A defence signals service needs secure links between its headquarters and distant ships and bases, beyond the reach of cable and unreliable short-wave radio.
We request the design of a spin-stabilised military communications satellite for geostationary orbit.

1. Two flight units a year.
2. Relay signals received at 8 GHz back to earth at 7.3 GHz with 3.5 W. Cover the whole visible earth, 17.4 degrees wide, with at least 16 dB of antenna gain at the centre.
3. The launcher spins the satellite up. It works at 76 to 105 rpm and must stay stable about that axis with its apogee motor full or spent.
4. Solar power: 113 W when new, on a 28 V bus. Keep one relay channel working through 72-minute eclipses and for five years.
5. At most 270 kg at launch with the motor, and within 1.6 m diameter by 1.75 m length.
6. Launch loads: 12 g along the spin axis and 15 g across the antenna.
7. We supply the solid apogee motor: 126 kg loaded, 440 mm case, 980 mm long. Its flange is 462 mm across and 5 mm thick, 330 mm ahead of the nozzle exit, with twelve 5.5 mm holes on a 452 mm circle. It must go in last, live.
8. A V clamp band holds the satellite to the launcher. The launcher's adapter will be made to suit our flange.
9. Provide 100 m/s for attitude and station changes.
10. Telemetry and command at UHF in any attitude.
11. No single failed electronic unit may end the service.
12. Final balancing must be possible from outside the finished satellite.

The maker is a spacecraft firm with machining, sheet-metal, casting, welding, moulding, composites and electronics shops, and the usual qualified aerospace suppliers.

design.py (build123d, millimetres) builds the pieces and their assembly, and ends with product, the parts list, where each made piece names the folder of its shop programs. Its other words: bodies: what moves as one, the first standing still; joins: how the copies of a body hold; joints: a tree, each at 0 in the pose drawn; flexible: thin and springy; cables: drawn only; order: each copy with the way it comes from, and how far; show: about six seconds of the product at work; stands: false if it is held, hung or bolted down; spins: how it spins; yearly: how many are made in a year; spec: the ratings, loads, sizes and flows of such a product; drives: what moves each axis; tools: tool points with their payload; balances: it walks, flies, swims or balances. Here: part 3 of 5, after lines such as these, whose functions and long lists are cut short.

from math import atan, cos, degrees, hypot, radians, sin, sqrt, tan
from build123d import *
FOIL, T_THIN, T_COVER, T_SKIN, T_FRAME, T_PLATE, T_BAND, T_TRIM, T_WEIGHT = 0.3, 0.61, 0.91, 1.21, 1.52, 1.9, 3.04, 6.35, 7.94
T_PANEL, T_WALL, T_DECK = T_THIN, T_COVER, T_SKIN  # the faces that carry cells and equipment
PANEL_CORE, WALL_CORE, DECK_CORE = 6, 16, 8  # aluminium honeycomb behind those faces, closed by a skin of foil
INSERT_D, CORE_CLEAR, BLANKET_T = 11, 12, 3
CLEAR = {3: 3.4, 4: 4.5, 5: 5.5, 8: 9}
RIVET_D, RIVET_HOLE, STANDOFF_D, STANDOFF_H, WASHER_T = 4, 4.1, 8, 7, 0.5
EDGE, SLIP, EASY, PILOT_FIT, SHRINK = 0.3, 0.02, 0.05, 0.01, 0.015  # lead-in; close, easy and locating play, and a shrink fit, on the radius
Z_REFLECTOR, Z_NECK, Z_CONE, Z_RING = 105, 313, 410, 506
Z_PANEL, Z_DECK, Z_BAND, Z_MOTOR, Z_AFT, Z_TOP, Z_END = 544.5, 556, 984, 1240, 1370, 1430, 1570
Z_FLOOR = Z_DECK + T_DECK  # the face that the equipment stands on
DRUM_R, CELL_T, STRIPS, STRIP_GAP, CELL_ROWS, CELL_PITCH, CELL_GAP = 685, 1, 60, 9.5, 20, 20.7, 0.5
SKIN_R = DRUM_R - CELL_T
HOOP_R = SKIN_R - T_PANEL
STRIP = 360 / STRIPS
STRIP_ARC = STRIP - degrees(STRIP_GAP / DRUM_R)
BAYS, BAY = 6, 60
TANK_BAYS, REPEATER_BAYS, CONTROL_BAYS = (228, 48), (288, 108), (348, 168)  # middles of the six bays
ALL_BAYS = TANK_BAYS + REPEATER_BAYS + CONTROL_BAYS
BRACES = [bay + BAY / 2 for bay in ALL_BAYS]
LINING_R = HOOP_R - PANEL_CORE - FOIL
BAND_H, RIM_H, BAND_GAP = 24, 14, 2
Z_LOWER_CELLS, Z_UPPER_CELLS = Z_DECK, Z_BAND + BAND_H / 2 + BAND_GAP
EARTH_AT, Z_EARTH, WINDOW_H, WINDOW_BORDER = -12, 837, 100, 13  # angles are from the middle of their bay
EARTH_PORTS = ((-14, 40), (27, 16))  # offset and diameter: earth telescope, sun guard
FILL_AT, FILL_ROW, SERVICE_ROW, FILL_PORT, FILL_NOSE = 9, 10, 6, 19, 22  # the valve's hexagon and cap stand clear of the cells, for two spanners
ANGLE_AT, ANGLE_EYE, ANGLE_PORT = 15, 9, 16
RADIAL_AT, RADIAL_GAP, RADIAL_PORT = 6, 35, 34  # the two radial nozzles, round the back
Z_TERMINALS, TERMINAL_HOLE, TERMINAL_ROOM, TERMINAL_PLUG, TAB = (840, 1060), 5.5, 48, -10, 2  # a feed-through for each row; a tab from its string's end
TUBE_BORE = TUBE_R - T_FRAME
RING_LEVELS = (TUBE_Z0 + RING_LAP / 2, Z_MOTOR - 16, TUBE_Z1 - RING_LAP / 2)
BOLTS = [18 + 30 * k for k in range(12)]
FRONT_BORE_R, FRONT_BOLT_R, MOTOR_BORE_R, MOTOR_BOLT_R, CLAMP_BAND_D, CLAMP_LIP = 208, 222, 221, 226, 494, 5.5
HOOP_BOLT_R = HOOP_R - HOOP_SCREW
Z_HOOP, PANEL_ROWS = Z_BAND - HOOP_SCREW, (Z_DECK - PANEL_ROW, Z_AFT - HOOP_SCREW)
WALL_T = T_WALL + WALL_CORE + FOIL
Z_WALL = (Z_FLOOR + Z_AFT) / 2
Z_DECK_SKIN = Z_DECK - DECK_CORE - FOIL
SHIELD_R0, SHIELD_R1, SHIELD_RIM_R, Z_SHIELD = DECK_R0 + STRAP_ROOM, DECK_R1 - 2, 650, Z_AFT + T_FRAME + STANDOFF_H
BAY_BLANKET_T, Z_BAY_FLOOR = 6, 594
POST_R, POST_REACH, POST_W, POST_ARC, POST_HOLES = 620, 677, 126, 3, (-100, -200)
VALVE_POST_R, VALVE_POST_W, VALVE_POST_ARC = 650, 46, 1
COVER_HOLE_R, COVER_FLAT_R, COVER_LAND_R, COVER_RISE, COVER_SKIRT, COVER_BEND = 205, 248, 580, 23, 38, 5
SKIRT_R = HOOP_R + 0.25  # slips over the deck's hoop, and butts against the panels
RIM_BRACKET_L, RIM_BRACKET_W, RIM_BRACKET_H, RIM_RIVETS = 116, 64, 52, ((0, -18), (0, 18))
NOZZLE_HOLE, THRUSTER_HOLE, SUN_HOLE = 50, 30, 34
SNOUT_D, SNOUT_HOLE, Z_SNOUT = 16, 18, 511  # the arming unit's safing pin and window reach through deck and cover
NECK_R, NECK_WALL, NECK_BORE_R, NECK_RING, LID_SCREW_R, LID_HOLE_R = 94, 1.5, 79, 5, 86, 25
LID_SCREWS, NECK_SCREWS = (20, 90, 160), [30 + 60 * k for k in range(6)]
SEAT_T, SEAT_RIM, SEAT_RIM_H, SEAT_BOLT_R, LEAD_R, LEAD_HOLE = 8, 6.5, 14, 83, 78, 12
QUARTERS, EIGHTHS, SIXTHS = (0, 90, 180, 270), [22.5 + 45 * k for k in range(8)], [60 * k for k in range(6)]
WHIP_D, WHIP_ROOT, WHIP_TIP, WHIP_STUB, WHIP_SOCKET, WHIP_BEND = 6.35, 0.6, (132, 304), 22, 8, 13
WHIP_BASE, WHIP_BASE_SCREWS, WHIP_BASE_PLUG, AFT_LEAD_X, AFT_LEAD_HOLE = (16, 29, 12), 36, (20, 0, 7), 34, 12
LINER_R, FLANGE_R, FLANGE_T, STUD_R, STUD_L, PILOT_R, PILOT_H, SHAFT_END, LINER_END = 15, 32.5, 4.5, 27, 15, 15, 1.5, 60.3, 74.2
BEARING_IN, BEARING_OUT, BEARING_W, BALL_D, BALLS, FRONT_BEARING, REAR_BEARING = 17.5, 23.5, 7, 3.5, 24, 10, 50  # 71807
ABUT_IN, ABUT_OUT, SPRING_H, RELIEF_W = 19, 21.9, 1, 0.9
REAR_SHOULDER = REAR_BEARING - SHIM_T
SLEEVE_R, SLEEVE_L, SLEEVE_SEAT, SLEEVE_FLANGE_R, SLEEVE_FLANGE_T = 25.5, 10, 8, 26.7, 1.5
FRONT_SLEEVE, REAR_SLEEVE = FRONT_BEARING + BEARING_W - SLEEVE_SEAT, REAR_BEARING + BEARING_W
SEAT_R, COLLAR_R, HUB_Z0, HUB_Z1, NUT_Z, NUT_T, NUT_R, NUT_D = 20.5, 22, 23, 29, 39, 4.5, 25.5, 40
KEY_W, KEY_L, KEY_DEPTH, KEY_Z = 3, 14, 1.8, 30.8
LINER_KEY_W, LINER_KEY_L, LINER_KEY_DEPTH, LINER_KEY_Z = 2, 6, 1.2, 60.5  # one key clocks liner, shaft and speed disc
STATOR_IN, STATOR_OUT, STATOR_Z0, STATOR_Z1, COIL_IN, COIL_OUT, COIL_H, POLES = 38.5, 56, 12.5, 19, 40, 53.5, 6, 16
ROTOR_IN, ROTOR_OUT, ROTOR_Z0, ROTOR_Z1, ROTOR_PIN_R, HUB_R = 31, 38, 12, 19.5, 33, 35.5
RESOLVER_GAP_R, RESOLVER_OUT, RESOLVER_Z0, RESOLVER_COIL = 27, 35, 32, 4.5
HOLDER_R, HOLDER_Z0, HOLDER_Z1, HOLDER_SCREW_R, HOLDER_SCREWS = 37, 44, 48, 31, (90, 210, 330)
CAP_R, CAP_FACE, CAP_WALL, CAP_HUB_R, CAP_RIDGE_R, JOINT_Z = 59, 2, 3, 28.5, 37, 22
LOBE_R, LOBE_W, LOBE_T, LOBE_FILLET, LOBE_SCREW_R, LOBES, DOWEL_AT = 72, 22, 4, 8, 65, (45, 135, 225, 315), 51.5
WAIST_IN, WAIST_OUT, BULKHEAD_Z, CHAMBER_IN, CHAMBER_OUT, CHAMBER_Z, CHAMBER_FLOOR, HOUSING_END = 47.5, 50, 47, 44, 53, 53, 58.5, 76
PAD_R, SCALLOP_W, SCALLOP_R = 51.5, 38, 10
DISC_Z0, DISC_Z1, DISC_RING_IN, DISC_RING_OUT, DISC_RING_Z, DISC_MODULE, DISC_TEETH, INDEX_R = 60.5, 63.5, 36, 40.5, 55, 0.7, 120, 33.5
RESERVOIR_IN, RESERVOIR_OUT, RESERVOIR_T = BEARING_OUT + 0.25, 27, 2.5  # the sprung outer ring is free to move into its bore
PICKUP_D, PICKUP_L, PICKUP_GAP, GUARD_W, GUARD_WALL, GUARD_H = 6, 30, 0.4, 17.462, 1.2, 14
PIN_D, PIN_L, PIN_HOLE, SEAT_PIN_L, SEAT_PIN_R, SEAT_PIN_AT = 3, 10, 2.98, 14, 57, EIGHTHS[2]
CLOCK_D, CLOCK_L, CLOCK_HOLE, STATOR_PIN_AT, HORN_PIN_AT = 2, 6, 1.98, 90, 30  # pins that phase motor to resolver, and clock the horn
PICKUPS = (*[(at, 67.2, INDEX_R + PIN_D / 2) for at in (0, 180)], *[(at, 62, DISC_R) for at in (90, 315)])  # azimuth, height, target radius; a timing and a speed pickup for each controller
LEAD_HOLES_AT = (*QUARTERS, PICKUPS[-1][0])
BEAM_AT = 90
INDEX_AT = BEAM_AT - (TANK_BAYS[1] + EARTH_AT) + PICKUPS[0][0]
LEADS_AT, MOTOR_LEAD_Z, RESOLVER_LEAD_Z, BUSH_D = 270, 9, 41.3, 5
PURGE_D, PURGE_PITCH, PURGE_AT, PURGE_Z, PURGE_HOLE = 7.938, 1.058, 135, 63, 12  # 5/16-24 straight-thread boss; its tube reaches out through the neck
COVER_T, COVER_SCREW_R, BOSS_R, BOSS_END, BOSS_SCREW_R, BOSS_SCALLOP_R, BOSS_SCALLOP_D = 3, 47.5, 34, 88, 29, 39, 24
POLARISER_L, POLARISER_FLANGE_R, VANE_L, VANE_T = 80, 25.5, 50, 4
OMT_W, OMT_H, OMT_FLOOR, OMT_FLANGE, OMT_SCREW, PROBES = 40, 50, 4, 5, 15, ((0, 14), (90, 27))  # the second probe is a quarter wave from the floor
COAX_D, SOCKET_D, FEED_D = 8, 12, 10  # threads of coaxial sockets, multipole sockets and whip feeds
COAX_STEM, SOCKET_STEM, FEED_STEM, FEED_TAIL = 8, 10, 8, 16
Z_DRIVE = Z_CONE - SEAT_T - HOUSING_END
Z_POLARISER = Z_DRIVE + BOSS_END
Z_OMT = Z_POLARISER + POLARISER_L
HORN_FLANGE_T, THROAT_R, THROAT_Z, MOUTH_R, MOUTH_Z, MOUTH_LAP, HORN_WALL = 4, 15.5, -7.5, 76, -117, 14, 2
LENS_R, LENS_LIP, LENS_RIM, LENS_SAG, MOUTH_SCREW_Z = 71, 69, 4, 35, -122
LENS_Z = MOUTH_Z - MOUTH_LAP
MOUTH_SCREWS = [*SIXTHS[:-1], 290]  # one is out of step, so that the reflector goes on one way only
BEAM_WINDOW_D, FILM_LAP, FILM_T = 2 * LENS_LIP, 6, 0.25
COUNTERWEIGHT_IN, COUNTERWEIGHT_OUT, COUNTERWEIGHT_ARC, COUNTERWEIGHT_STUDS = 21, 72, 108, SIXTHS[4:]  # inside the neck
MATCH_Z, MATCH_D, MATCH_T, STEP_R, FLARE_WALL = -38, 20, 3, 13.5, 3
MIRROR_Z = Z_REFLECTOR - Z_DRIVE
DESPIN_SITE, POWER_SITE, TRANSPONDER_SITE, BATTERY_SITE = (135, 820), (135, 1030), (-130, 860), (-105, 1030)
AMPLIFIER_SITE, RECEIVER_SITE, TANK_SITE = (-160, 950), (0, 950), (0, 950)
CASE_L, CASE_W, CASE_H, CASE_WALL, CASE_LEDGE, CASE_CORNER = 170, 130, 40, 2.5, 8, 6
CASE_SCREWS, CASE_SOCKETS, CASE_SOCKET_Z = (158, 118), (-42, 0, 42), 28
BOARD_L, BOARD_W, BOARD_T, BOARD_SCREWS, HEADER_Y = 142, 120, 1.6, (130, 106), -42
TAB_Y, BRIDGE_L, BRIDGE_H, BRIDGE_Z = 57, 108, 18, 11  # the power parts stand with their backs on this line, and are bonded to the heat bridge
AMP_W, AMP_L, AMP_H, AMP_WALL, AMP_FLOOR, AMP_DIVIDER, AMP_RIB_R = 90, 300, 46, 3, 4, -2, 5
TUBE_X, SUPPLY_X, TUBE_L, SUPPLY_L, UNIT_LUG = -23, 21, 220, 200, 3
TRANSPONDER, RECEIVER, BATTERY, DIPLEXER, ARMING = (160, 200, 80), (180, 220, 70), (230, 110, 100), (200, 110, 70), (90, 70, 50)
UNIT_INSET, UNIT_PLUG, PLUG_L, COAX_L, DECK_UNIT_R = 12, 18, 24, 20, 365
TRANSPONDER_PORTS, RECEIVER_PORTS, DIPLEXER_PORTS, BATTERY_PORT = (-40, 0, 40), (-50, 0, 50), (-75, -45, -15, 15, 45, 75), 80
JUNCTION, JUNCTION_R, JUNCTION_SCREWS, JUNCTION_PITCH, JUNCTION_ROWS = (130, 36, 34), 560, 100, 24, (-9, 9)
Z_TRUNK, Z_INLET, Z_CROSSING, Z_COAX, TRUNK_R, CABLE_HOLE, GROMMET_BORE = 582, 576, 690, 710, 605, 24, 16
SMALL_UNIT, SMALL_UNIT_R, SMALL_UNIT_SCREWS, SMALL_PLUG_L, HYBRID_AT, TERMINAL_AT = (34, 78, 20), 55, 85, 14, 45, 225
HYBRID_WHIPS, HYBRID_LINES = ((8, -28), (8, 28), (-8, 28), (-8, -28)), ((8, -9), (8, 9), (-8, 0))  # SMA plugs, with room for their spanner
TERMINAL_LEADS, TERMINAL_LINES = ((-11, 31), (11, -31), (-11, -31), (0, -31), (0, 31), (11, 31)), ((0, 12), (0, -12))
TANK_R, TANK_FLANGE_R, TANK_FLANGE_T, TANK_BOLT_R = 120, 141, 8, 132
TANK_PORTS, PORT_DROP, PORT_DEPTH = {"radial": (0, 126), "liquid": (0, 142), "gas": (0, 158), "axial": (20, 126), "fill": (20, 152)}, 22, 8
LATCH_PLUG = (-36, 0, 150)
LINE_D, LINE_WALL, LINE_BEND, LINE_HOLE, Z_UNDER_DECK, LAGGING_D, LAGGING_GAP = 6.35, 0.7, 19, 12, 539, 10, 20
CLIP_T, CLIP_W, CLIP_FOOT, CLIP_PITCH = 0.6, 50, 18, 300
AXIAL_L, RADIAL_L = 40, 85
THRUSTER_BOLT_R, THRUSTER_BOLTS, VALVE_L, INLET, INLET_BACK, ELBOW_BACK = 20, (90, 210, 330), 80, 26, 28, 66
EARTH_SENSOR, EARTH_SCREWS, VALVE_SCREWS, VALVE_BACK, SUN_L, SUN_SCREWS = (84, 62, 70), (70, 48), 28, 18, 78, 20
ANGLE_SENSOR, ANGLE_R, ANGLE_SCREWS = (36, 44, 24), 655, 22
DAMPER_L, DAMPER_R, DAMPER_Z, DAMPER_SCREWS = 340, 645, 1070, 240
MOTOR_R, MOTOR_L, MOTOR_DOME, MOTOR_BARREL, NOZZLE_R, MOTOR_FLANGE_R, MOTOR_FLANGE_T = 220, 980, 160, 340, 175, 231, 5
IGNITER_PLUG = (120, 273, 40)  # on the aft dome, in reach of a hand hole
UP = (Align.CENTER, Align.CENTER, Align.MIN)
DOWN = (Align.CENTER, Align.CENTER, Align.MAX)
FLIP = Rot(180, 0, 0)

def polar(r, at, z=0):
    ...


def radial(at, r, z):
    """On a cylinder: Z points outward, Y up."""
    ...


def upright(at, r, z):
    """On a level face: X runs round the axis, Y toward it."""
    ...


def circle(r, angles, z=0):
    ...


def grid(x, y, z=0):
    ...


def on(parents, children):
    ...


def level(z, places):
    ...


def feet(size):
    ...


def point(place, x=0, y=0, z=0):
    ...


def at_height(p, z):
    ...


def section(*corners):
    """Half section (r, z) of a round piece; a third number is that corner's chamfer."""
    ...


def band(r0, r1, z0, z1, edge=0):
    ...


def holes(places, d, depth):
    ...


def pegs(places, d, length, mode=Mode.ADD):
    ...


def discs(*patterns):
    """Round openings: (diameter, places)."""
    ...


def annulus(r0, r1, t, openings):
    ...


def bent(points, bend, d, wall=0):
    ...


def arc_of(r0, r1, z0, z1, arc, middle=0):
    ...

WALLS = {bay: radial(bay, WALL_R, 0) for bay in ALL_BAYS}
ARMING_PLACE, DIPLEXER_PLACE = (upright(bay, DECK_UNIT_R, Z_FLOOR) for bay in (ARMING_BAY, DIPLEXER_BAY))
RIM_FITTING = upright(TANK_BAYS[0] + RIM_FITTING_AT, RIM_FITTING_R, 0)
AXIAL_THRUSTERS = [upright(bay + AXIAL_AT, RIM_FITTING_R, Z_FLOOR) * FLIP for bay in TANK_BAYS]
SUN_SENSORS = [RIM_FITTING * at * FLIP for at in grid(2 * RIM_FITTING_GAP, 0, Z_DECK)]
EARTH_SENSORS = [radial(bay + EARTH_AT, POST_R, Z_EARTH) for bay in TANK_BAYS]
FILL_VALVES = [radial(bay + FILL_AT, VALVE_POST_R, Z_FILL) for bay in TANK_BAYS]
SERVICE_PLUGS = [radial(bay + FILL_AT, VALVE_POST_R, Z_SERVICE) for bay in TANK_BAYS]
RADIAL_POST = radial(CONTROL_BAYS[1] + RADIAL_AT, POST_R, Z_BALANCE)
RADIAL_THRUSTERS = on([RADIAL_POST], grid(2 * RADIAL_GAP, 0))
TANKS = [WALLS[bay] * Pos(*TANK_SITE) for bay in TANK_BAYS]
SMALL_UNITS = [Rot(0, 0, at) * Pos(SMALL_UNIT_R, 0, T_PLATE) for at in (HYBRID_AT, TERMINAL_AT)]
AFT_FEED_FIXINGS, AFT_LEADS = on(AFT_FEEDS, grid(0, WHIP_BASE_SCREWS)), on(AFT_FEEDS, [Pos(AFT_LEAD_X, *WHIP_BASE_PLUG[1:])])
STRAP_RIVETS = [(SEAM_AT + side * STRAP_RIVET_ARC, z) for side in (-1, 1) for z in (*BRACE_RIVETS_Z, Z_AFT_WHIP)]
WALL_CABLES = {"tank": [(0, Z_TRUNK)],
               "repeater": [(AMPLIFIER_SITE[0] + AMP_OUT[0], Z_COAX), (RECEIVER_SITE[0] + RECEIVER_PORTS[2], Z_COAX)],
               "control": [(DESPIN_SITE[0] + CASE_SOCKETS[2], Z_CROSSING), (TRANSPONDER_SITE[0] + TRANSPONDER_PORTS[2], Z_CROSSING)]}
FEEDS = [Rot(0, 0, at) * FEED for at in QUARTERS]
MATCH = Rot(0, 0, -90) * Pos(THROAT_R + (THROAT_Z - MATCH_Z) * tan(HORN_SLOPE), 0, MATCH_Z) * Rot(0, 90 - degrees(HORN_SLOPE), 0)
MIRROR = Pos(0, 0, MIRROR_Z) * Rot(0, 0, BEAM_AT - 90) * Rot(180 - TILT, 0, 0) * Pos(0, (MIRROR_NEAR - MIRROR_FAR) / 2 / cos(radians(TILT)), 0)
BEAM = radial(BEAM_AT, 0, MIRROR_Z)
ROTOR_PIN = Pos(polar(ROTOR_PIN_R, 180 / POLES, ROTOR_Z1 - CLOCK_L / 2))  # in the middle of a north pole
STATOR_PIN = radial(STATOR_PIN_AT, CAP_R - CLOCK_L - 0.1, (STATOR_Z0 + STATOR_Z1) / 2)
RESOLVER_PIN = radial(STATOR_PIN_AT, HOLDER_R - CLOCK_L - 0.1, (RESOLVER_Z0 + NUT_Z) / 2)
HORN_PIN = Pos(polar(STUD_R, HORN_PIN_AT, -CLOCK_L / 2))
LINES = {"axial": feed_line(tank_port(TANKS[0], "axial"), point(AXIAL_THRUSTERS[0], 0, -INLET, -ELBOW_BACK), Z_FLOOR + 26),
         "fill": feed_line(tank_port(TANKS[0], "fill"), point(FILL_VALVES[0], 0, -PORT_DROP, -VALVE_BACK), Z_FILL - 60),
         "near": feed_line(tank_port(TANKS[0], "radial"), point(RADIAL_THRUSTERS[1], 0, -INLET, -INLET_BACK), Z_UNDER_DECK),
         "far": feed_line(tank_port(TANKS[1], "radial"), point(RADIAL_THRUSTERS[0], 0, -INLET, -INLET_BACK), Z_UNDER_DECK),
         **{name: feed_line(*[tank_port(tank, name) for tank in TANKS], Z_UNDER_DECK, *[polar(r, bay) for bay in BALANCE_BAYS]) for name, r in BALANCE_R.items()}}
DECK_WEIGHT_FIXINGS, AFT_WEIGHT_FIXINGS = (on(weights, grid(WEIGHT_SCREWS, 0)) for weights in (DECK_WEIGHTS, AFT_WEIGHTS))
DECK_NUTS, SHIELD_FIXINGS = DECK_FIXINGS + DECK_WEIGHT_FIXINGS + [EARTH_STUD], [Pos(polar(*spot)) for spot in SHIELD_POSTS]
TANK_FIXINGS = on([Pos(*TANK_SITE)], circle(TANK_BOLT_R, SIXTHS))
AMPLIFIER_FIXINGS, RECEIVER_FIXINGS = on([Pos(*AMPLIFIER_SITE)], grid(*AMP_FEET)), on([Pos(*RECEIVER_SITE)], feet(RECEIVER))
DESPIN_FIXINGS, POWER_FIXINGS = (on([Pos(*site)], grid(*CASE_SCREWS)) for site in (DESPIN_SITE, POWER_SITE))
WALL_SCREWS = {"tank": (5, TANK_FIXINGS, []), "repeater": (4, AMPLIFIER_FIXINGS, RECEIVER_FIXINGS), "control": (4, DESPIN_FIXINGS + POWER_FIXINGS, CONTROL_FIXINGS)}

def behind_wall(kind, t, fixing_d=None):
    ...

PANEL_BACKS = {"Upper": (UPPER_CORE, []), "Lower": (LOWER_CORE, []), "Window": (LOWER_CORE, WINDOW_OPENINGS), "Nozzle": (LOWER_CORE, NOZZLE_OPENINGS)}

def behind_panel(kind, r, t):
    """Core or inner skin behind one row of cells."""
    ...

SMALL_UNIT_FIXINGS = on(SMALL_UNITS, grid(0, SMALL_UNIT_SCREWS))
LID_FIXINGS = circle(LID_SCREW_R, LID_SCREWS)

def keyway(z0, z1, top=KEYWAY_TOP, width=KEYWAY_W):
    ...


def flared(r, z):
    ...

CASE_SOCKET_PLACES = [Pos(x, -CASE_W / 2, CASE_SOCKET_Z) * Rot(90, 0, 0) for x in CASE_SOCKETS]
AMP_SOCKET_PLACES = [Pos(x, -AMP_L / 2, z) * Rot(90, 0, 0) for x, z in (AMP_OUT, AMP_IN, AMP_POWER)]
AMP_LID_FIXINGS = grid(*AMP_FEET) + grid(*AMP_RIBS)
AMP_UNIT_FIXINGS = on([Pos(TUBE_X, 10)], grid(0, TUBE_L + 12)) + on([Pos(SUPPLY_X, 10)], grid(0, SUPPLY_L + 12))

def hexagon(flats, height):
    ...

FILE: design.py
def make_bush(d, bore, length):
    r = d / 2
    with BuildPart() as bush:
        revolve(section((bore / 2, -length), (r, -length, EDGE), (r, 0), (r + 1, 0), (r + 1, 1.5, 0.5), (bore / 2, 1.5)), Axis.Z)
    return bush.part


def make_line_clip():
    """A saddle that is bonded over a lagged line."""
    height = Z_DECK_SKIN - Z_UNDER_DECK
    with BuildPart() as clip:
        with BuildSketch(Plane.XZ):
            Rectangle(CLIP_FOOT, CLIP_T, align=UP[1:])
            for r, mode in ((LAGGING_D / 2 + CLIP_T, Mode.ADD), (LAGGING_D / 2, Mode.SUBTRACT)):
                Rectangle(2 * r, height, align=UP[1:], mode=mode)
                with Locations((0, height)):
                    Circle(r, mode=mode)
        extrude(amount=CLIP_W / 2, both=True)
    return clip.part


# ======== Bought: honeycomb, blankets and heaters
def panel_core(kind):
    return behind_panel(kind, LINING_R + FOIL, PANEL_CORE)


def wall_core(kind):
    return behind_wall(kind, WALL_CORE, INSERT_D + 2 * EASY)


def make_forward_blanket():
    rivets = on([RIM_FITTING], [Pos(*at) for at in RIM_RIVETS])
    return annulus(SHIELD_R0, SKIRT_R - COVER_BEND - 1, BLANKET_T, discs((NOZZLE_HOLE, AXIAL_THRUSTERS), (SUN_HOLE, SUN_SENSORS), (SNOUT_HOLE, [ARMING_PLACE]), (CORE_CLEAR, rivets)))


def make_aft_blanket():
    return annulus(SHIELD_R0, SHIELD_R1, BLANKET_T, discs((STANDOFF_D + 1, SHIELD_FIXINGS), (CORE_CLEAR, AFT_LEADS)))


def make_motor_bay_blanket():
    """Lines the thrust tube round the hot motor case, and parts it from the cables below; it is slit over the rows of rivets."""
    inside, top = TUBE_BORE - BAY_BLANKET_T, RING_LEVELS[1] - 10 - Z_BAY_FLOOR
    with BuildPart() as cup:
        revolve(section((10, 0), (TUBE_BORE, 0), (TUBE_BORE, top), (inside, top), (inside, BAY_BLANKET_T), (10, BAY_BLANKET_T)), Axis.Z)
        with Locations(*[upright(at, TUBE_BORE, 0) for at in {*BRACES, *[at for at, _ in STRAP_RIVETS]}]):
            Box(2 * RIVET_D + 2, BAY_BLANKET_T, top, align=UP, mode=Mode.SUBTRACT)
    return cup.part


def lagging(name):
    """Heater tape under insulating tape, wound on after the line is brazed."""
    first, *corners, last = LINES[name][1]
    drop = Vector(0, 0, LAGGING_GAP)
    return bent([first - drop, *corners, last - drop], LINE_BEND, LAGGING_D, (LAGGING_D - LINE_D) / 2 - EASY)


def make_beam_window():
    z0, z1 = (MIRROR_Z + side * (BEAM_WINDOW_D / 2 + 2 * FILM_LAP) for side in (1, -1))
    with BuildPart() as film:
        revolve(section(flared(MOUTH_R, z0), flared(MOUTH_R + FILM_T, z0), flared(MOUTH_R + FILM_T, z1), flared(MOUTH_R, z1)), Axis.Z)
        pegs([BEAM], BEAM_WINDOW_D + 2 * FILM_LAP, 2 * MOUTH_R, Mode.INTERSECT)
    return film.part


def make_heat_bridge():
    with BuildPart() as bridge:
        Box(BRIDGE_L, CASE_W / 2 - CASE_WALL - TAB_Y, BRIDGE_H, align=(Align.CENTER, Align.MIN, Align.MIN))
    return bridge.part


# ======== Bought: parts of the drive
BALL_R = (BEARING_IN + BEARING_OUT) / 2


def make_bearing_inner_ring():
    with BuildPart() as ring:
        revolve(band(BEARING_IN, BALL_R - 1, 0, BEARING_W, EDGE), Axis.Z)
        with Locations((0, 0, BEARING_W / 2)):
            Torus(BALL_R, BALL_D / 2 + 0.03, mode=Mode.SUBTRACT)
    return ring.part


def make_bearing_outer_ring():
    """With its balls and one-piece cage."""
    with BuildPart() as ring:
        revolve(band(BALL_R + 1, BEARING_OUT, 0, BEARING_W, EDGE), Axis.Z)
        revolve(band(BALL_R - 0.95, BALL_R + 0.3, 1, BEARING_W - 1), Axis.Z)
        with Locations(*circle(BALL_R, range(9, 360, 360 // BALLS), BEARING_W / 2)):
            Sphere(BALL_D / 2)
    return ring.part


def make_wave_spring():
    """Five waves, drawn flat at its fitted height; 1.45 mm high when free. Its 300 N hold the rotor seated to 13 g; beyond that it goes solid after 0.05 mm."""
    with BuildPart() as spring:
        revolve(band(ABUT_OUT, BEARING_OUT - 0.2, 0, SPRING_H), Axis.Z)
    return spring.part


def wound(r0, r1, z0, z1, coil_in, coil_out, coil_h, coils, pin):
    with BuildPart() as stator:
        revolve(band(r0, r1, z0, z1), Axis.Z)
        with BuildSketch(Plane.XY.offset(z0 - coil_h)):
            with PolarLocations((coil_in + coil_out) / 2, coils, LEADS_AT):
                Rectangle(coil_out - coil_in - 0.5, radians(360 / coils) * coil_in - 1)
        extrude(amount=z1 - z0 + 2 * coil_h)
        pegs([pin], CLOCK_D + SLIP, CLOCK_L, Mode.SUBTRACT)
    return stator.part


def make_motor_stator():
    return wound(STATOR_IN, STATOR_OUT, STATOR_Z0, STATOR_Z1, COIL_IN, COIL_OUT, COIL_H, 2 * POLES, STATOR_PIN)


def make_motor_rotor():
    with BuildPart() as rotor:
        revolve(band(ROTOR_IN, ROTOR_OUT, ROTOR_Z0, ROTOR_Z1), Axis.Z)
        with BuildSketch():
            with PolarLocations(ROTOR_OUT, POLES):
                Rectangle(7, 2.5)
        extrude(amount=ROTOR_Z1, mode=Mode.SUBTRACT)
        holes([ROTOR_PIN], CLOCK_D + 2 * EASY, CLOCK_L)  # the hub's seat centres it; the pin phases it within one electrical degree
    return rotor.part


def make_resolver_stator():
    return wound(RESOLVER_GAP_R, RESOLVER_OUT, RESOLVER_Z0, NUT_Z, RESOLVER_GAP_R + 1, RESOLVER_OUT - 2, RESOLVER_COIL, POLES, RESOLVER_PIN)


def make_resolver_rotor():
    with BuildPart() as rotor:
        revolve(section((SEAT_R, HUB_Z1, EDGE), (SEAT_R + 4, HUB_Z1), (SEAT_R + 4, RESOLVER_Z0), (RESOLVER_GAP_R - 0.4, RESOLVER_Z0), (RESOLVER_GAP_R - 0.4, NUT_Z), (SEAT_R, NUT_Z)), Axis.Z)
        pegs(circle(RESOLVER_GAP_R + 2.5, EIGHTHS, RESOLVER_Z0), 11, NUT_Z, Mode.SUBTRACT)
        keyway(HUB_Z1, NUT_Z)
    return rotor.part


def make_pickup():
    with BuildPart() as pickup:
        revolve(section((0, 0), (1, 0), (1, 1.5), (PICKUP_D / 2, 1.5, EDGE), (PICKUP_D / 2, PICKUP_L - 7), (2.4, PICKUP_L - 7), (2.4, PICKUP_L, 0.5), (0, PICKUP_L)), Axis.Z)
    return pickup.part


def threaded_fitting(d, depth, flats, body_d, length, pin=0):
    with BuildPart() as fitting:
        hexagon(flats, 3)
        Cylinder(d / 2, depth, align=DOWN)
        if length:
            revolve(section((0, 3), (body_d / 2 - 1.5, 3), (body_d / 2 - 1.5, 6), (body_d / 2, 6), (body_d / 2, length - 5, 0.8), (body_d / 4, length), (0, length)), Axis.Z)
        if pin:
            Cylinder(0.75, pin, align=DOWN)
    return fitting.part


def make_purge_plug():
    """An extension tube with a capped nipple."""
    reach = NECK_R + 0.5 - PAD_R
    with BuildPart() as plug:
        revolve(section((0, -6), (PURGE_D / 2, -6), (PURGE_D / 2, 0), (5.5, 0), (5.5, 3), (4, 3), (4, reach + 14, 1), (0, reach + 14)), Axis.Z)
        with BuildSketch(Plane.XY.offset(reach)):
            RegularPolygon(6, 6, major_radius=False)
        extrude(amount=4)
    return plug.part


def make_socket():
    return threaded_fitting(SOCKET_D, SOCKET_STEM, 16, UNIT_PLUG, PLUG_L)


def make_coaxial_socket():
    return threaded_fitting(COAX_D, COAX_STEM, 11, 11, COAX_L)


def make_probe():
    return threaded_fitting(COAX_D, 6, 11, 11, COAX_L, OMT_W / 2 - 3)


def make_whip_feed():
    with BuildPart() as feed:
        revolve(section((0, -FEED_TAIL), (3, -FEED_TAIL), (3, -FEED_STEM), (FEED_D / 2, -FEED_STEM), (FEED_D / 2, 0), (11, 0), (11, 3, 0.5), (7, 5), (6, WHIP_SOCKET + 2), (WHIP_D / 2 + 0.05, WHIP_SOCKET + 2),
                        (WHIP_D / 2 + 0.05, 2), (0, 2)), Axis.Z)
    return feed.part


def make_whip_base():
    """Stands on the outside of the thrust tube, with its plug at the side."""
    with BuildPart() as base:
        add(lugged(WHIP_BASE, WHIP_BASE_SCREWS))
        pegs([Pos(*WHIP_BASE_PLUG) * Rot(0, -90, 0)], 8, WHIP_BASE_PLUG[0])
        pegs([Pos(0, 0, WHIP_BASE[2] - WHIP_SOCKET)], WHIP_D + 2 * EASY, WHIP_SOCKET, Mode.SUBTRACT)
    return base.part

# ======== Bought: solar cells, 3 to a row
def cell_string(rows, *gaps):
    groove = [(r, k * CELL_PITCH + z) for k in range(1, rows) for r, z in ((DRUM_R, -CELL_GAP), (DRUM_R - CELL_GAP, 0), (DRUM_R, 0))]
    top = rows * CELL_PITCH
    with BuildPart() as string:
        revolve(section((SKIN_R, 0), (DRUM_R, 0), *groove, (DRUM_R, top), (SKIN_R, top)).rotate(Axis.Z, -STRIP_ARC / 2), Axis.Z, STRIP_ARC)
        for row in gaps:
            with Locations((SKIN_R, 0, (row + 0.5) * CELL_PITCH - 0.1)):
                Box(6, CELL_PITCH + 1, CELL_PITCH + 1, mode=Mode.SUBTRACT)
    return string.part


def make_array_terminal():
    with BuildPart() as terminal:
        arc_of(HOOP_R - 10, HOOP_R, -12, 12, 3)
        pegs([radial(0, HOOP_R - 1, 0)], TERMINAL_HOLE - 1, DRUM_R - HOOP_R + 1)
        pegs([Pos(HOOP_R - 20, TERMINAL_PLUG) * Rot(0, 90, 0)], 12, 12)
    return terminal.part


# ======== Bought: cased units
def cased(size, plugs, ribs=0):
    """A box with a screw lug in each corner, with its lid seam, ribs and mated plugs (place, diameter, length)."""
    x, y, z = size
    with BuildPart() as unit:
        with BuildSketch():
            RectangleRounded(x, y, 4)
        extrude(amount=z)
        with BuildSketch(Plane.XY.offset(z - 4)):
            Rectangle(x + 1, y + 1)
            RectangleRounded(x - 2, y - 2, 3, mode=Mode.SUBTRACT)
        extrude(amount=1, mode=Mode.SUBTRACT)
        if ribs:
            with Locations((0, 0, z)):
                with GridLocations((x - 20) / ribs, 0, ribs + 1, 1):
                    Box(2, y - 16, 3, mode=Mode.SUBTRACT)
        for place, d, length in plugs:
            pegs([place], d, length)
        with Locations(*grid(x, y, UNIT_LUG)):
            Box(4 * UNIT_INSET - 8, 4 * UNIT_INSET - 8, z, align=UP, mode=Mode.SUBTRACT)
        holes(feet(size), CLEAR[4], UNIT_LUG + 1)
    return unit.part


def below(size, x):
    return Pos(x, -size[1] / 2, CASE_SOCKET_Z) * Rot(90, 0, 0)


def facing_junction(size):
    return Pos(0, -size[1] / 2, Z_TRUNK - Z_FLOOR) * Rot(90, 0, 0)


def make_transponder():
    return cased(TRANSPONDER, [(below(TRANSPONDER, x), d, COAX_L) for x, d in zip(TRANSPONDER_PORTS, (UNIT_PLUG, UNIT_PLUG, 11))], 4)


def make_receiver():
    return cased(RECEIVER, [(below(RECEIVER, x), d, COAX_L) for x, d in zip(RECEIVER_PORTS, (11, UNIT_PLUG, 11))], 6)


def make_battery():
    return cased(BATTERY, [(below(BATTERY, BATTERY_PORT), UNIT_PLUG, COAX_L)], 10)


def make_diplexer():
    return cased(DIPLEXER, [(facing_junction(DIPLEXER), UNIT_PLUG, COAX_L)] + [(Pos(x, 0, DIPLEXER[2]), 11, COAX_L) for x in DIPLEXER_PORTS])


def make_arming_unit():
    return cased(ARMING, [(facing_junction(ARMING), UNIT_PLUG, COAX_L), (Pos(0, 0, ARMING[2]), UNIT_PLUG, COAX_L), (FLIP, SNOUT_D, Z_FLOOR - Z_SNOUT)])


def make_junction():
    x, y, z = JUNCTION
    with BuildPart() as block:
        Box(x, y, z, align=UP)
        pegs([Pos(k * JUNCTION_PITCH, row, z) for k in range(-2, 3) for row in JUNCTION_ROWS], 12, 8)
        pegs([radial(at, reach / 2, Z_TRUNK - Z_FLOOR) for at, reach in ((0, x), (90, y), (180, x))], UNIT_PLUG, 10)
        pegs(grid(JUNCTION_SCREWS, 0), 4, 9, Mode.SUBTRACT)
    return block.part


def lugged(size, screws):
    """A small block between two screw lugs."""
    with BuildPart() as unit:
        Box(size[0], screws - 7, size[2], align=UP)
        Box(size[0], screws + 10, UNIT_LUG, align=UP)
        holes(grid(0, screws), CLEAR[3], UNIT_LUG + 1)
    return unit.part


def small_unit(*plugs):
    with BuildPart() as block:
        add(lugged(SMALL_UNIT, SMALL_UNIT_SCREWS))
        for d, spots in plugs:
            pegs([Pos(x, y, SMALL_UNIT[2]) for x, y in spots], d, SMALL_PLUG_L)
    return block.part


def make_uhf_hybrid():
    return small_unit((9, HYBRID_WHIPS + HYBRID_LINES))


def make_drive_terminal():
    return small_unit((7, TERMINAL_LEADS), (UNIT_PLUG, TERMINAL_LINES))


def make_high_voltage_supply():
    return lugged((34, SUPPLY_L, 30), SUPPLY_L + 12)


def make_travelling_wave_tube():
    """Gun, magnet stack and collector on a base plate."""
    with BuildPart() as tube:
        Box(30, TUBE_L + 22, UNIT_LUG, align=UP)
        with Locations((0, 0, UNIT_LUG)):
            with GridLocations(0, TUBE_L - 40, 1, 2):
                Box(30, 40, 27, align=UP)
            Box(30, 24, 27, align=UP)
        with Locations((0, 0, 16)):
            Cylinder(10, TUBE_L - 10, rotation=(90, 0, 0))
        holes(grid(0, TUBE_L + 12), CLEAR[3], UNIT_LUG + 1)
    return tube.part


# ======== Bought: sensors and propulsion
def make_earth_sensor():
    with BuildPart() as sensor:
        Box(*EARTH_SENSOR, align=DOWN)
        for x, d in EARTH_PORTS:
            pegs([Pos(x, 0)], d - 2, POST_REACH - POST_R + 2)
            pegs([Pos(x, 0, POST_REACH - POST_R - 10)], d - 6, 12, Mode.SUBTRACT)
        pegs([Pos(0, -EARTH_SENSOR[1] / 2, -EARTH_SENSOR[2] / 2) * Rot(90, 0, 0)], 14, 16)
        holes(grid(*EARTH_SCREWS), 3, 8)
    return sensor.part


def make_sun_sensor():
    with BuildPart() as sensor:
        revolve(section((0, -12), (4, -12), (4, 0), (SUN_HOLE / 2 - 2, 0), (SUN_HOLE / 2 - 2, SUN_L, 5), (0, SUN_L)), Axis.Z)
        with Locations((0, SUN_HOLE / 2, SUN_L - 18)):
            Box(3, 12, 20, mode=Mode.SUBTRACT)
        pegs(grid(0, SUN_SCREWS), 3, 8, Mode.SUBTRACT)
    return sensor.part


def make_sun_angle_sensor():
    with BuildPart() as sensor:
        Box(*ANGLE_SENSOR, align=UP)
        pegs([Pos(0, 0, ANGLE_EYE) * Rot(90, 0, 0)], ANGLE_PORT - 4, DRUM_R + 2 - ANGLE_R)
        pegs([Pos(0, 0, ANGLE_SENSOR[2])], 10, 10)
        pegs([Pos(0, 8) * at for at in grid(ANGLE_SCREWS, 0)], 3, 8, Mode.SUBTRACT)
    return sensor.part


def line_socket(place, length):
    """A boss whose mouth is at place, for a brazed propellant line."""
    with Locations(place):
        Cylinder(6, length, align=DOWN)
        Cylinder(LINE_D / 2 + 0.05, PORT_DEPTH, align=DOWN, mode=Mode.SUBTRACT)


def thruster(axial):
    """Valve, mounting flange, catalyst bed and nozzle; it fires along +Z."""
    end = AXIAL_L if axial else RADIAL_L
    with BuildPart() as jet:
        revolve(section((0, -VALVE_L), (14, -VALVE_L, 2), (14, -16), (8, -16), (8, -5), (THRUSTER_BOLT_R + 5, -5), (THRUSTER_BOLT_R + 5, 0), (5, 0), (5, end - 38), (12, end - 38, 2), (12, end - 19, 4),
                        (3.5, end - 17), (13, end), (12, end), (2, end - 17), (0, end - 17)), Axis.Z)
        holes(circle(THRUSTER_BOLT_R, THRUSTER_BOLTS), 3, 6)
        if axial:
            with Locations((0, -INLET / 2, 2 - VALVE_L)):
                Box(12, INLET, 4, align=UP)
            line_socket(Pos(0, -INLET, -ELBOW_BACK), VALVE_L - ELBOW_BACK - 1)
            pegs([Pos(0, 0, -VALVE_L) * FLIP], 10, 10)
        else:
            line_socket(Pos(0, -INLET, -INLET_BACK) * Rot(90, 0, 0), INLET)
            pegs([Pos(0, 0, 14 - VALVE_L) * Rot(90, 0, 0)], 10, INLET)
    return jet.part


def make_fill_valve():
    with BuildPart() as valve:
        Box(22, VALVE_SCREWS + 8, 6, align=DOWN)
        Cylinder(9, VALVE_BACK + 10, align=DOWN)
        Cylinder(FILL_PORT / 2 - 3, DRUM_R + FILL_NOSE - VALVE_POST_R, align=UP)
        with BuildSketch(*[Plane.XY.offset(DRUM_R + z - VALVE_POST_R) for z in (2, FILL_NOSE - 10)]):
            RegularPolygon(7, 6, major_radius=False)
        extrude(amount=7)
        line_socket(Pos(0, -PORT_DROP, -VALVE_BACK) * Rot(90, 0, 0), PORT_DROP)
        holes(grid(0, VALVE_SCREWS), 3, 7)
    return valve.part


def make_service_plug():
    """The umbilical's socket, or the enable plug in its socket."""
    with BuildPart() as plug:
        Box(22, VALVE_SCREWS + 8, 6, align=DOWN)
        Cylinder(7, VALVE_BACK, align=DOWN)
        Cylinder(FILL_PORT / 2 - 2, DRUM_R + 8 - VALVE_POST_R, align=UP)
        holes(grid(0, VALVE_SCREWS), 3, 7)
    return plug.part


def make_tank():
    """Spin holds the fuel against the outlet, which carries the filter and latch valve. The balance ports lie ahead of that valve; the gas port has a standpipe."""
    with BuildPart() as tank:
        Sphere(TANK_R)
        Cylinder(TANK_FLANGE_R, TANK_FLANGE_T, align=UP)
        with Locations((0, 0, TANK_R - 10)):
            Box(56, 20, 56, align=UP)
        for x, z in TANK_PORTS.values():
            line_socket(Pos(x, -PORT_DROP, z) * Rot(90, 0, 0), PORT_DROP)
        pegs([Pos(*LATCH_PLUG) * Rot(0, 90, 0)], 10, 12)
        holes(circle(TANK_BOLT_R, SIXTHS), 5, TANK_FLANGE_T + 1)
    return tank.part


def make_nutation_damper():
    """A liquid-filled tube between two end pots."""
    with BuildPart() as damper:
        with Locations((0, 0, 13)):
            Cylinder(6, DAMPER_L - 10, rotation=(90, 0, 0))
            with GridLocations(0, DAMPER_L - 36, 1, 2):
                Cylinder(12, 36, rotation=(90, 0, 0))
        with Locations(*grid(0, DAMPER_SCREWS)):
            Box(18, 14, 21, align=UP)
        pegs(grid(0, DAMPER_SCREWS), 4, 8, Mode.SUBTRACT)
    return damper.part


def make_apogee_motor():
    """The origin is the face of its attachment flange."""
    nose, exit_plane = Z_END - MOTOR_L - Z_MOTOR, Z_END - Z_MOTOR
    front = nose + 30 + MOTOR_DOME
    rear, throat = front + MOTOR_BARREL, exit_plane - 300
    with BuildPart() as motor:
        with BuildSketch(Plane.XZ):
            with Locations((0, front), (0, rear)):
                Ellipse(MOTOR_R - 1, MOTOR_DOME)
            split(bisect_by=Plane.YZ)
        revolve(axis=Axis.Z)
        revolve(section((0, front), (MOTOR_R, front), (MOTOR_R, 0), (MOTOR_FLANGE_R, 0), (MOTOR_FLANGE_R, MOTOR_FLANGE_T), (MOTOR_R - 3, MOTOR_FLANGE_T), (MOTOR_R - 3, rear + 5), (0, rear + 5)), Axis.Z)
        revolve(section((0, nose), (9, nose), (9, nose + 14), (40, nose + 14), (40, nose + 50), (0, nose + 50)), Axis.Z)
        revolve(section((0, throat - 20), (85, throat - 20), (85, throat + 22, 4), (56, throat + 26), (NOZZLE_R, exit_plane), (NOZZLE_R - 5, exit_plane), (42, throat + 20), (0, throat + 20)), Axis.Z)
        pegs([Pos(polar(*IGNITER_PLUG[:2]))], 14, IGNITER_PLUG[2])
        holes(circle(MOTOR_BOLT_R, BOLTS), CLEAR[5], MOTOR_FLANGE_T + 1)
    return motor.part


# ======== Copies. lot() gives a piece more copies and returns their names
PLACES, WHERE = {}, {}


def lot(piece, *places):
    own = PLACES.setdefault(piece, [])
    names = [f"{piece}-{len(own) + k + 1}" for k in range(len(places))]
    own += places
    WHERE.update(zip(names, places))
    return names


def under(z, places):
    return [at * FLIP for at in level(z, places)]


def lift(z, places):
    return [at * Pos(0, 0, z) for at in places]


def put(copies, way=None, travel=0):
    return [{"put": list(copies), **({"from": list(way), "travel": travel} if way else {})}]


def moved(copies, *path):
    return [{"put": list(copies), "path": [list(move) for move in path]}]


def turned(place, *way):
    return tuple(round(v, 6) + 0 for v in point(place, *way) - place.position)


def fit(copies, travel=20, way=(0, 0, 1)):
    """Each copy comes in along one of its own axes, as a screw does."""
    ways = {}
    for name in copies:
        ways.setdefault(turned(WHERE[name], *way), []).append(name)
    return [step for own, names in ways.items() for step in put(names, own, travel)]


def wound_on(copies):
    return [{"put": [name], "in_place": "wound"} for name in copies]


def reached_in(copies, rise):
    """Each copy is brought in from the side between the braces, then raised or lowered to its place."""
    return [step for name in copies for step in moved([name], (0, 0, rise), at_height(WHERE[name].position, 0).normalized() * 150)]


def group(name, *steps):
    return [{"group": name, "steps": sum(steps, [])}]


def pairs(these, those, how):
    return [[a, b, how] for a, b in zip(these, those * (len(these) // len(those)))]


def behind(t, places):
    """On the far face of a wall of thickness t, facing away from it."""
    return [at * Pos(0, 0, -t) * FLIP for at in places]


def clinched(sheet, d, places):
    nuts = lot(f"Clinch nut M{d}", *places)
    joins.extend(pairs(nuts, sheet, "press"))
    return fit(nuts, 10)


ABOVE, BELOW, SIDE, BACK = (0, 0, 1), (0, 0, -1), (1, 0, 0), (0, 0, -1)
DRIVE, CONE = Pos(0, 0, Z_DRIVE), Pos(0, 0, Z_CONE)
order, joins = [], []


def drive_at(z):
    return DRIVE * Pos(0, 0, z)


# ---- Despin drive
cap, housing, shaft, liner, seal, hub, holder, disc, rotary, joint_cover, stator, rotor, resolver, resolver_rotor = (lot(piece, DRIVE) for piece in (
    "Motor cap", "Drive housing", "Shaft", "Waveguide liner", "Seal ring", "Rotor hub", "Resolver holder", "Speed disc", "Rotary flange", "Joint cover",
    "Motor stator", "Motor rotor", "Resolver stator", "Resolver rotor"))
sleeves = lot("Bearing sleeve", drive_at(FRONT_SLEEVE), drive_at(REAR_SLEEVE) * FLIP)
inner_rings, outer_rings = (lot(piece, drive_at(FRONT_BEARING), drive_at(REAR_BEARING)) for piece in ("Bearing inner ring", "Bearing outer ring"))
reservoirs = lot("Oil reservoir", *map(drive_at, (FRONT_SLEEVE - RESERVOIR_T, FRONT_SLEEVE + SLEEVE_L, BULKHEAD_Z - RESERVOIR_T, REAR_SLEEVE)))
key, liner_key = lot("Key", DRIVE * radial(0, SEAT_R - KEY_DEPTH, KEY_Z)), lot("Liner key", DRIVE * radial(0, LINER_R - LINER_KEY_DEPTH, LINER_KEY_Z))
rotor_pin, stator_pin, resolver_pin, horn_pin = (lot("Clocking pin", DRIVE * at) for at in (ROTOR_PIN, STATOR_PIN, RESOLVER_PIN, HORN_PIN))
resolver_nut, shim, spacer = lot("Resolver nut", drive_at(NUT_Z)), lot("Preload shim", drive_at(REAR_SHOULDER)), lot("Disc spacer", drive_at(REAR_SLEEVE))
index_tooth = lot("Index tooth", DRIVE * Pos(polar(INDEX_R, INDEX_AT, DISC_Z0)))
dowel = lot("Dowel", DRIVE * Pos(polar(LOBE_SCREW_R, DOWEL_AT, JOINT_Z - LOBE_T)))
studs = lot("Horn stud", *under(Z_DRIVE + FLANGE_T, circle(STUD_R, SIXTHS)))
pickups = lot("Magnetic pickup", *[DRIVE * radial(at, r + PICKUP_GAP, z) for at, z, r in PICKUPS])
PADS = [DRIVE * radial(at, PAD_R, z) for at, z, _ in PICKUPS]
guards = lot("Pickup guard", *PADS)
bushes = lot("Lead bush", DRIVE * radial(LEADS_AT, CAP_R, MOTOR_LEAD_Z)) + lot("Long lead bush", DRIVE * radial(LEADS_AT, WAIST_OUT, RESOLVER_LEAD_Z))
POLARISER, OMT = Pos(0, 0, Z_POLARISER), Pos(0, 0, Z_OMT)
polariser, vane = lot("Polariser", POLARISER), lot("Polariser vane", POLARISER * radial(45, -VANE_T / 2, POLARISER_L / 2))
probes = lot("Coaxial probe", *[OMT * radial(at, OMT_W / 2, z) for at, z in PROBES])
order += (
    group("motor end", put(cap), put(sleeves[:1], BELOW, 30), put(stator, ABOVE, 30), fit(stator_pin), put(reservoirs[1:2], ABOVE, 30),
          put(inner_rings[:1] + outer_rings[:1], BELOW, 30), put(reservoirs[:1], BELOW, 20))
    + group("magnet bell", put(hub), put(rotor_pin, BELOW, 20), put(rotor, BELOW, 20))
    + group("rotor", put(shaft), fit(key), put(["@magnet bell"], ABOVE, 70), put(resolver_rotor, ABOVE, 60), put(resolver_nut, ABOVE, 50))
    + group("waveguide", put(liner), fit(studs, 90, BACK), put(horn_pin, BELOW, 20), put(seal, ABOVE, 80))
    + group("resolver", put(holder), put(resolver, BELOW, 30), fit(resolver_pin), put(reservoirs[2:3], ABOVE, 20))
    + group("rear end", put(housing), put(sleeves[1:], ABOVE, 40), put(dowel, BELOW, 20), put(["@resolver"], BELOW, 40),
            fit(lot("Cap screw M3x10", *on([DRIVE], circle(HOLDER_SCREW_R, HOLDER_SCREWS, REAR_SLEEVE - 3))), 40))
    + group("toothed wheel", put(disc), put(index_tooth, ABOVE, 20))
    + group("polariser", put(polariser), put(vane, ABOVE, 90))
    + group("drive", put(["@motor end"]), put(["@rotor"], ABOVE, 40), put(["@waveguide"], BELOW, 90), fit(liner_key), put(["@rear end"], ABOVE, 70),
            fit(lot("Cap screw M4x10", *under(Z_DRIVE + JOINT_Z - LOBE_T, circle(LOBE_SCREW_R, LOBES))), 30), put(shim, ABOVE, 40),
            put(lot("Wave spring", drive_at(REAR_BEARING - SPRING_H)), ABOVE, 40), put(inner_rings[1:] + outer_rings[1:], ABOVE, 40), put(reservoirs[3:], ABOVE, 30),
            put(spacer, ABOVE, 30), put(["@toothed wheel"], ABOVE, 30), put(rotary, ABOVE, 30), fit(pickups, 40), fit(lot("Pickup nut", *PADS), 40), fit(guards + bushes, 40),
            put(joint_cover, ABOVE, 20),
            fit(lot("Cap screw M3x8", *level(Z_DRIVE + HOUSING_END + COVER_T, circle(COVER_SCREW_R, EIGHTHS)))), put(["@polariser"], ABOVE, 20),
            fit(lot("Cap screw M3x10", *level(Z_POLARISER + 4, circle(BOSS_SCREW_R, SIXTHS))), 90), put(lot("Orthomode transducer", OMT), ABOVE, 20),
            fit(lot("Cap screw M3x10", *level(Z_OMT + OMT_FLANGE, grid(2 * OMT_SCREW, 2 * OMT_SCREW))), 60), fit(probes, 40)))
joins += (pairs(sleeves, cap + housing, "press") + pairs(inner_rings, shaft, "press") + pairs(outer_rings[:1], sleeves[:1], "glue") + pairs(seal, liner, "glue")
          + pairs(dowel, housing, "press") + pairs(index_tooth, disc, "press") + pairs(stator, cap, "glue") + pairs(rotor, hub, "glue") + pairs(resolver, holder, "glue")
          + pairs(rotor_pin + stator_pin + resolver_pin + horn_pin, hub + cap + holder + liner, "press") + pairs(reservoirs, cap + cap + holder + housing, "press")
          + pairs(guards, housing, "glue") + pairs(vane, polariser, "glue") + pairs(bushes, cap + housing, "glue") + pairs(studs, liner, "press"))

# ---- Pedestal and antenna
horn, support = lot("Horn", DRIVE), lot("Reflector support", DRIVE)
counterweight, film = lot("Counterweight", drive_at(-HORN_FLANGE_T - T_BAND)), lot("Beam window", DRIVE)
horn_nuts = lot("Horn nut", *[Pos(polar(STUD_R, at, Z_DRIVE - HORN_FLANGE_T - T_BAND * (at in COUNTERWEIGHT_STUDS))) * FLIP for at in SIXTHS])
matching, lens = lot("Matching cap", DRIVE * MATCH) + lot("Button screw M3x8", DRIVE * MATCH * Pos(0, 0, MATCH_T)), lot("Lens", drive_at(LENS_Z))
reflector, backing = lot("Reflector", DRIVE * MIRROR), lot("Reflector backing", DRIVE * MIRROR * Pos(0, 0, T_THIN))
mouth_screws = lot("Button screw M3x5", *[DRIVE * radial(at, MOUTH_R, MOUTH_SCREW_Z) for at in MOUTH_SCREWS])
seat, lead_sleeves = lot("Drive seat", CONE), lot("Lead sleeve", *circle(LEAD_R, LEAD_HOLES_AT, Z_CONE + T_PLATE))
LIDS = [Pos(0, 0, Z_NECK - T_COVER) * Rot(0, 0, at) for at in (0, 180)]
seat_pin = lot("Long dowel", Pos(polar(SEAT_PIN_R, SEAT_PIN_AT, Z_CONE - SEAT_T - LOBE_T)))
FRONT_FEEDS, STUD_END = on([CONE], FEEDS), FLANGE_T + HORN_FLANGE_T - STUD_L - 0.3
feeds, whips = lot("Whip feed", *FRONT_FEEDS), lot("Whip", *lift(2, FRONT_FEEDS))
order += (
    group("mirror", put(support), fit(reflector), fit(backing), put(film, polar(1, BEAM_AT), 80))
    + group("pedestal", put(lot("Pedestal", CONE)), put(seat, BELOW, 20), fit(seat_pin, 110), fit(lot("Button screw M4x8", *level(Z_CONE + T_PLATE, circle(SEAT_BOLT_R, EIGHTHS))), 110),
            fit(lot("UHF hybrid", CONE * SMALL_UNITS[0]) + lot("Drive terminal", CONE * SMALL_UNITS[1]), 110),
            fit(lot("Cap screw M3x10", *lift(UNIT_LUG, on([CONE], SMALL_UNIT_FIXINGS))), 110), fit(lead_sleeves, 110),
            fit(feeds, 40), fit(lot("Feed nut", *behind(T_PLATE + 0.25, FRONT_FEEDS))), put(["@drive"], BELOW, 150),  # the nuts' corners bear on the curved wall
            fit(lot("Cap screw M4x10", *under(Z_CONE - SEAT_T - LOBE_T, circle(LOBE_SCREW_R, EIGHTHS))), 100), put(horn, BELOW, 20),
            moved(counterweight, (0, 0, STUD_END), polar(80, BEAM_AT + 180)), *[moved([nut], (0, 0, STUD_END), polar(80, at)) for nut, at in zip(horn_nuts, SIXTHS)],
            fit(matching[:1], 15), fit(matching[1:], 15), put(lot("Neck", Pos(0, 0, Z_NECK)), BELOW, 230), fit(lot("Purge plug", DRIVE * radial(PURGE_AT, PAD_R, PURGE_Z)), 55),
            fit(lot("Button screw M3x6", *[radial(at, NECK_R, Z_CONE - SEAT_RIM_H + 3) for at in NECK_SCREWS]), 12), fit(lot("Neck lid", *LIDS), 30, (0, 1, 0)),
            fit(lot("Button screw M3x5", *[at * FLIP for at in on(LIDS, LID_FIXINGS)])), put(lens, BELOW, 40), put(["@mirror"], BELOW, 30), fit(mouth_screws), fit(whips, 15)))
joins += (pairs(reflector + film, support, "glue") + pairs(backing, reflector, "glue") + pairs(lead_sleeves, seat, "glue") + pairs(seat_pin, seat, "press")
          + pairs(whips, feeds, "solder"))
despun = (shaft + liner + seal + hub + rotor + resolver_rotor + resolver_nut + key + liner_key + rotor_pin + horn_pin + inner_rings + shim + spacer + disc + index_tooth + rotary + studs
          + horn + horn_nuts + counterweight + matching + lens + support + film + reflector + backing + mouth_screws)


# ---- Boxes
def sockets_in(box, piece, places, t):
    """Each socket goes in from outside; its nut is lowered into the box and run on from inside."""
    places = on([box], places)
    return fit(lot(piece, *places)) + moved(lot(f"{piece} nut", *behind(t, places)), turned(box, 0, 8, 0), turned(box, 0, 0, 50))


def controller(name, board, place):
    case, bridge = lot("Controller case", place), lot("Heat bridge", place * Pos(0, TAB_Y, BRIDGE_Z))
    order.extend(group(name, put(case), fit(lot(board, place * Pos(0, 0, CASE_LEDGE)), 50),
                       fit(lot("Cap screw M3x8", *on([place], grid(*BOARD_SCREWS, CASE_LEDGE + BOARD_T))), 50), fit(bridge, 40), sockets_in(place, "Socket", CASE_SOCKET_PLACES, CASE_WALL),
                       fit(lot("Controller lid", place * Pos(0, 0, CASE_H))), fit(lot("Button screw M3x6", *on([place], grid(*CASE_SCREWS, CASE_H + T_FRAME))))))
    joins.extend(pairs(bridge, case, "glue"))
    return ["@" + name]


def amplifier(name, place):
    order.extend(group(name, put(lot("Amplifier case", place)),
                       sockets_in(place, "Coaxial socket", AMP_SOCKET_PLACES[:2], AMP_WALL), sockets_in(place, "Socket", AMP_SOCKET_PLACES[2:], AMP_WALL),
                       fit(lot("Travelling-wave tube", place * Pos(TUBE_X, 10, AMP_FLOOR)) + lot("High-voltage supply", place * Pos(SUPPLY_X, 10, AMP_FLOOR)), 60),
                       fit(lot("Button screw M3x6", *lift(AMP_FLOOR + UNIT_LUG, on([place], AMP_UNIT_FIXINGS))), 60),
                       fit(lot("Amplifier lid", place * Pos(0, 0, AMP_H))), fit(lot("Button screw M3x6", *lift(AMP_H + T_FRAME, on([place], AMP_LID_FIXINGS))))))
    return ["@" + name]


def equipped_wall(bay, kind, units, from_behind):
    """Bonds a wall, and gives the steps that equip it in the frame. Sealed units are screwed on from the front, and cases open to the front, so that one panel gives access to all."""
    thread, through, into = WALL_SCREWS[kind]
    face, name = WALLS[bay], f"{kind.capitalize()} wall"
    pan, core, skin = (lot(piece, face * Pos(0, Z_WALL, -depth)) for piece, depth in ((name, T_WALL), (f"{name} core", WALL_T - FOIL), (f"{name} skin", WALL_T)))
    inserts = lot(f"Spool M{thread}", *lift(FOIL - WALL_T, on([face], through))) + lot("Insert M4", *lift(FOIL - WALL_T, on([face], into)))
    order.extend(group(f"wall {bay}", put(skin), fit(core), fit(inserts), fit(pan), fit(lot("Wall grommet", *[face * Pos(*at, -WALL_T) for at in WALL_CABLES[kind]]), 25)))
    joins.extend(pairs(pan + skin + inserts, core, "glue"))
    screws = lot(f"Cap screw M{thread}x25", *behind(WALL_T, on([face], from_behind)))
    return (sum((put(unit, polar(1, bay), 150) for unit in units), []) + moved(screws, polar(-TANK_R if kind == "tank" else -40, bay), (0, 0, 700))
            + fit(lot("Button screw M4x12", *lift(UNIT_LUG, on([face], into))), 120))


tanks, equipment = lot("Tank", *TANKS), []
AMPLIFIERS, RECEIVERS = ([WALLS[bay] * Pos(*site) for bay in REPEATER_BAYS] for site in (AMPLIFIER_SITE, RECEIVER_SITE))
DESPINS, TRANSPONDERS, BATTERIES = ([WALLS[bay] * Pos(*site) for bay in CONTROL_BAYS] for site in (DESPIN_SITE, TRANSPONDER_SITE, BATTERY_SITE))
POWER = WALLS[CONTROL_BAYS[0]] * Pos(*POWER_SITE)
for k in range(2):
    equipment += equipped_wall(TANK_BAYS[k], "tank", [[tanks[k]]], TANK_FIXINGS)
    equipment += equipped_wall(REPEATER_BAYS[k], "repeater", [amplifier(f"amplifier {k + 1}", AMPLIFIERS[k]), lot("Receiver", RECEIVERS[k])], AMPLIFIER_FIXINGS)
    boxes = [controller(f"despin controller {k + 1}", "Despin board", DESPINS[k]), lot("Transponder", TRANSPONDERS[k]), lot("Battery", BATTERIES[k])]
    if k == 0:
        boxes.append(controller("power controller", "Power board", POWER))
    equipment += equipped_wall(CONTROL_BAYS[k], "control", boxes, DESPIN_FIXINGS + POWER_FIXINGS * (k == 0))


# ---- Units that look out through the drum
def posted(name, piece, place, at, arc, units, fixings):
    channel = lot(piece, place)
    order.extend(group(name, put(channel), clinched(channel, 3, under(Z_HOOP - T_FRAME, circle(HOOP_BOLT_R, (at - arc, at + arc)))),
                       fit(units, 100, BACK), fit(lot("Button screw M3x6", *lift(T_FRAME, fixings)), 100)))
    return put(["@" + name], polar(1, at), 180)


earth_sensors, fill_valves, radial_thrusters = lot("Earth sensor", *EARTH_SENSORS), lot("Fill valve", *FILL_VALVES), lot("Radial thruster", *RADIAL_THRUSTERS)
posts = posted("radial jets", "Thruster post", RADIAL_POST, CONTROL_BAYS[1] + RADIAL_AT, POST_ARC, radial_thrusters, on(RADIAL_THRUSTERS, circle(THRUSTER_BOLT_R, THRUSTER_BOLTS)))
for k, bay in enumerate(TANK_BAYS):
    posts += posted(f"earth sensor {k + 1}", "Sensor post", EARTH_SENSORS[k], bay + EARTH_AT, POST_ARC, [earth_sensors[k]], on([EARTH_SENSORS[k]], grid(*EARTH_SCREWS)))
    posts += posted(f"fill valve {k + 1}", "Valve post", FILL_VALVES[k], bay + FILL_AT, VALVE_POST_ARC,
                    [fill_valves[k], *lot(("Umbilical socket", "Enable plug")[k], SERVICE_PLUGS[k])], on([FILL_VALVES[k], SERVICE_PLUGS[k]], grid(0, VALVE_SCREWS)))

# ---- Solar panels: ten strips in two rows, with shorter strings where something looks through
STRING_ROWS = {"Cell string": CELL_ROWS, "Valve cell string": CELL_ROWS, "Sensor cell string": CELL_ROWS, "Cell string 15": 15, "Cell string 11": 11, "Cell string 5": 5, "Cell string 2": 2}
LOWER_STRINGS = {(bay, (k + 0.5) * STRIP - BAY / 2): [("Cell string", Z_LOWER_CELLS)] for bay in ALL_BAYS for k in range(STRIPS // BAYS)}
for bay in TANK_BAYS:
    LOWER_STRINGS[bay, FILL_AT] = [("Valve cell string", Z_LOWER_CELLS)]
    for side in (-1, 1):
        LOWER_STRINGS[bay, EARTH_AT + side * STRIP / 2] = [("Cell string 11", Z_LOWER_CELLS), ("Cell string 5", Z_EARTH + WINDOW_H / 2 + 2 * BAND_GAP)]
for bay in CONTROL_BAYS:
    LOWER_STRINGS[bay, ANGLE_AT] = [("Sensor cell string", Z_LOWER_CELLS)]
for side in (-1, 1):
    LOWER_STRINGS[CONTROL_BAYS[1], RADIAL_AT + side * STRIP / 2] = [("Cell string 15", Z_LOWER_CELLS), ("Cell string 2", Z_LOWER_CELLS + (CELL_ROWS - 2) * CELL_PITCH)]


def around(at, z):
    return Pos(0, 0, z) * Rot(0, 0, at)


for bay, piece in zip(ALL_BAYS, ("Window", "Window", "Plain", "Plain", "Sun", "Nozzle")):
    panel, bonded = lot(f"{piece} panel", around(bay, Z_PANEL)), lot("Rim strip", around(bay, Z_TOP))
    cores, linings = ([name for kind in (piece if piece in PANEL_BACKS else "Lower", "Upper") for name in lot(f"{kind} {layer}", around(bay, PANEL_BACKS[kind][0][0]))] for layer in ("core", "lining"))
    for (own, at), strings in LOWER_STRINGS.items():
        bonded += [name for string, z in strings + [("Cell string", Z_UPPER_CELLS)] if own == bay for name in lot(string, around(bay + at, z))]
    window = [name for part in ("Sun guard", "Window frame") if bay in TANK_BAYS for name in lot(part, around(bay + EARTH_AT, Z_EARTH))]
    terminal = lot("Array terminal", *[around(bay, z) for z in Z_TERMINALS])
    order += group(f"panel {bay}", put(panel), *[put(layer, polar(-1, bay), 20) for layer in (cores, linings, terminal)], put(bonded, polar(1, bay), 20), *[fit([name], 20, SIDE) for name in window])
    joins += pairs(bonded + window + terminal + cores, panel, "glue") + pairs(linings, cores, "glue")

# ---- Frame, equipment and covers
RING_TOP, COVER_FACE = Z_AFT + T_FRAME, Z_RING + COVER_RISE - T_COVER
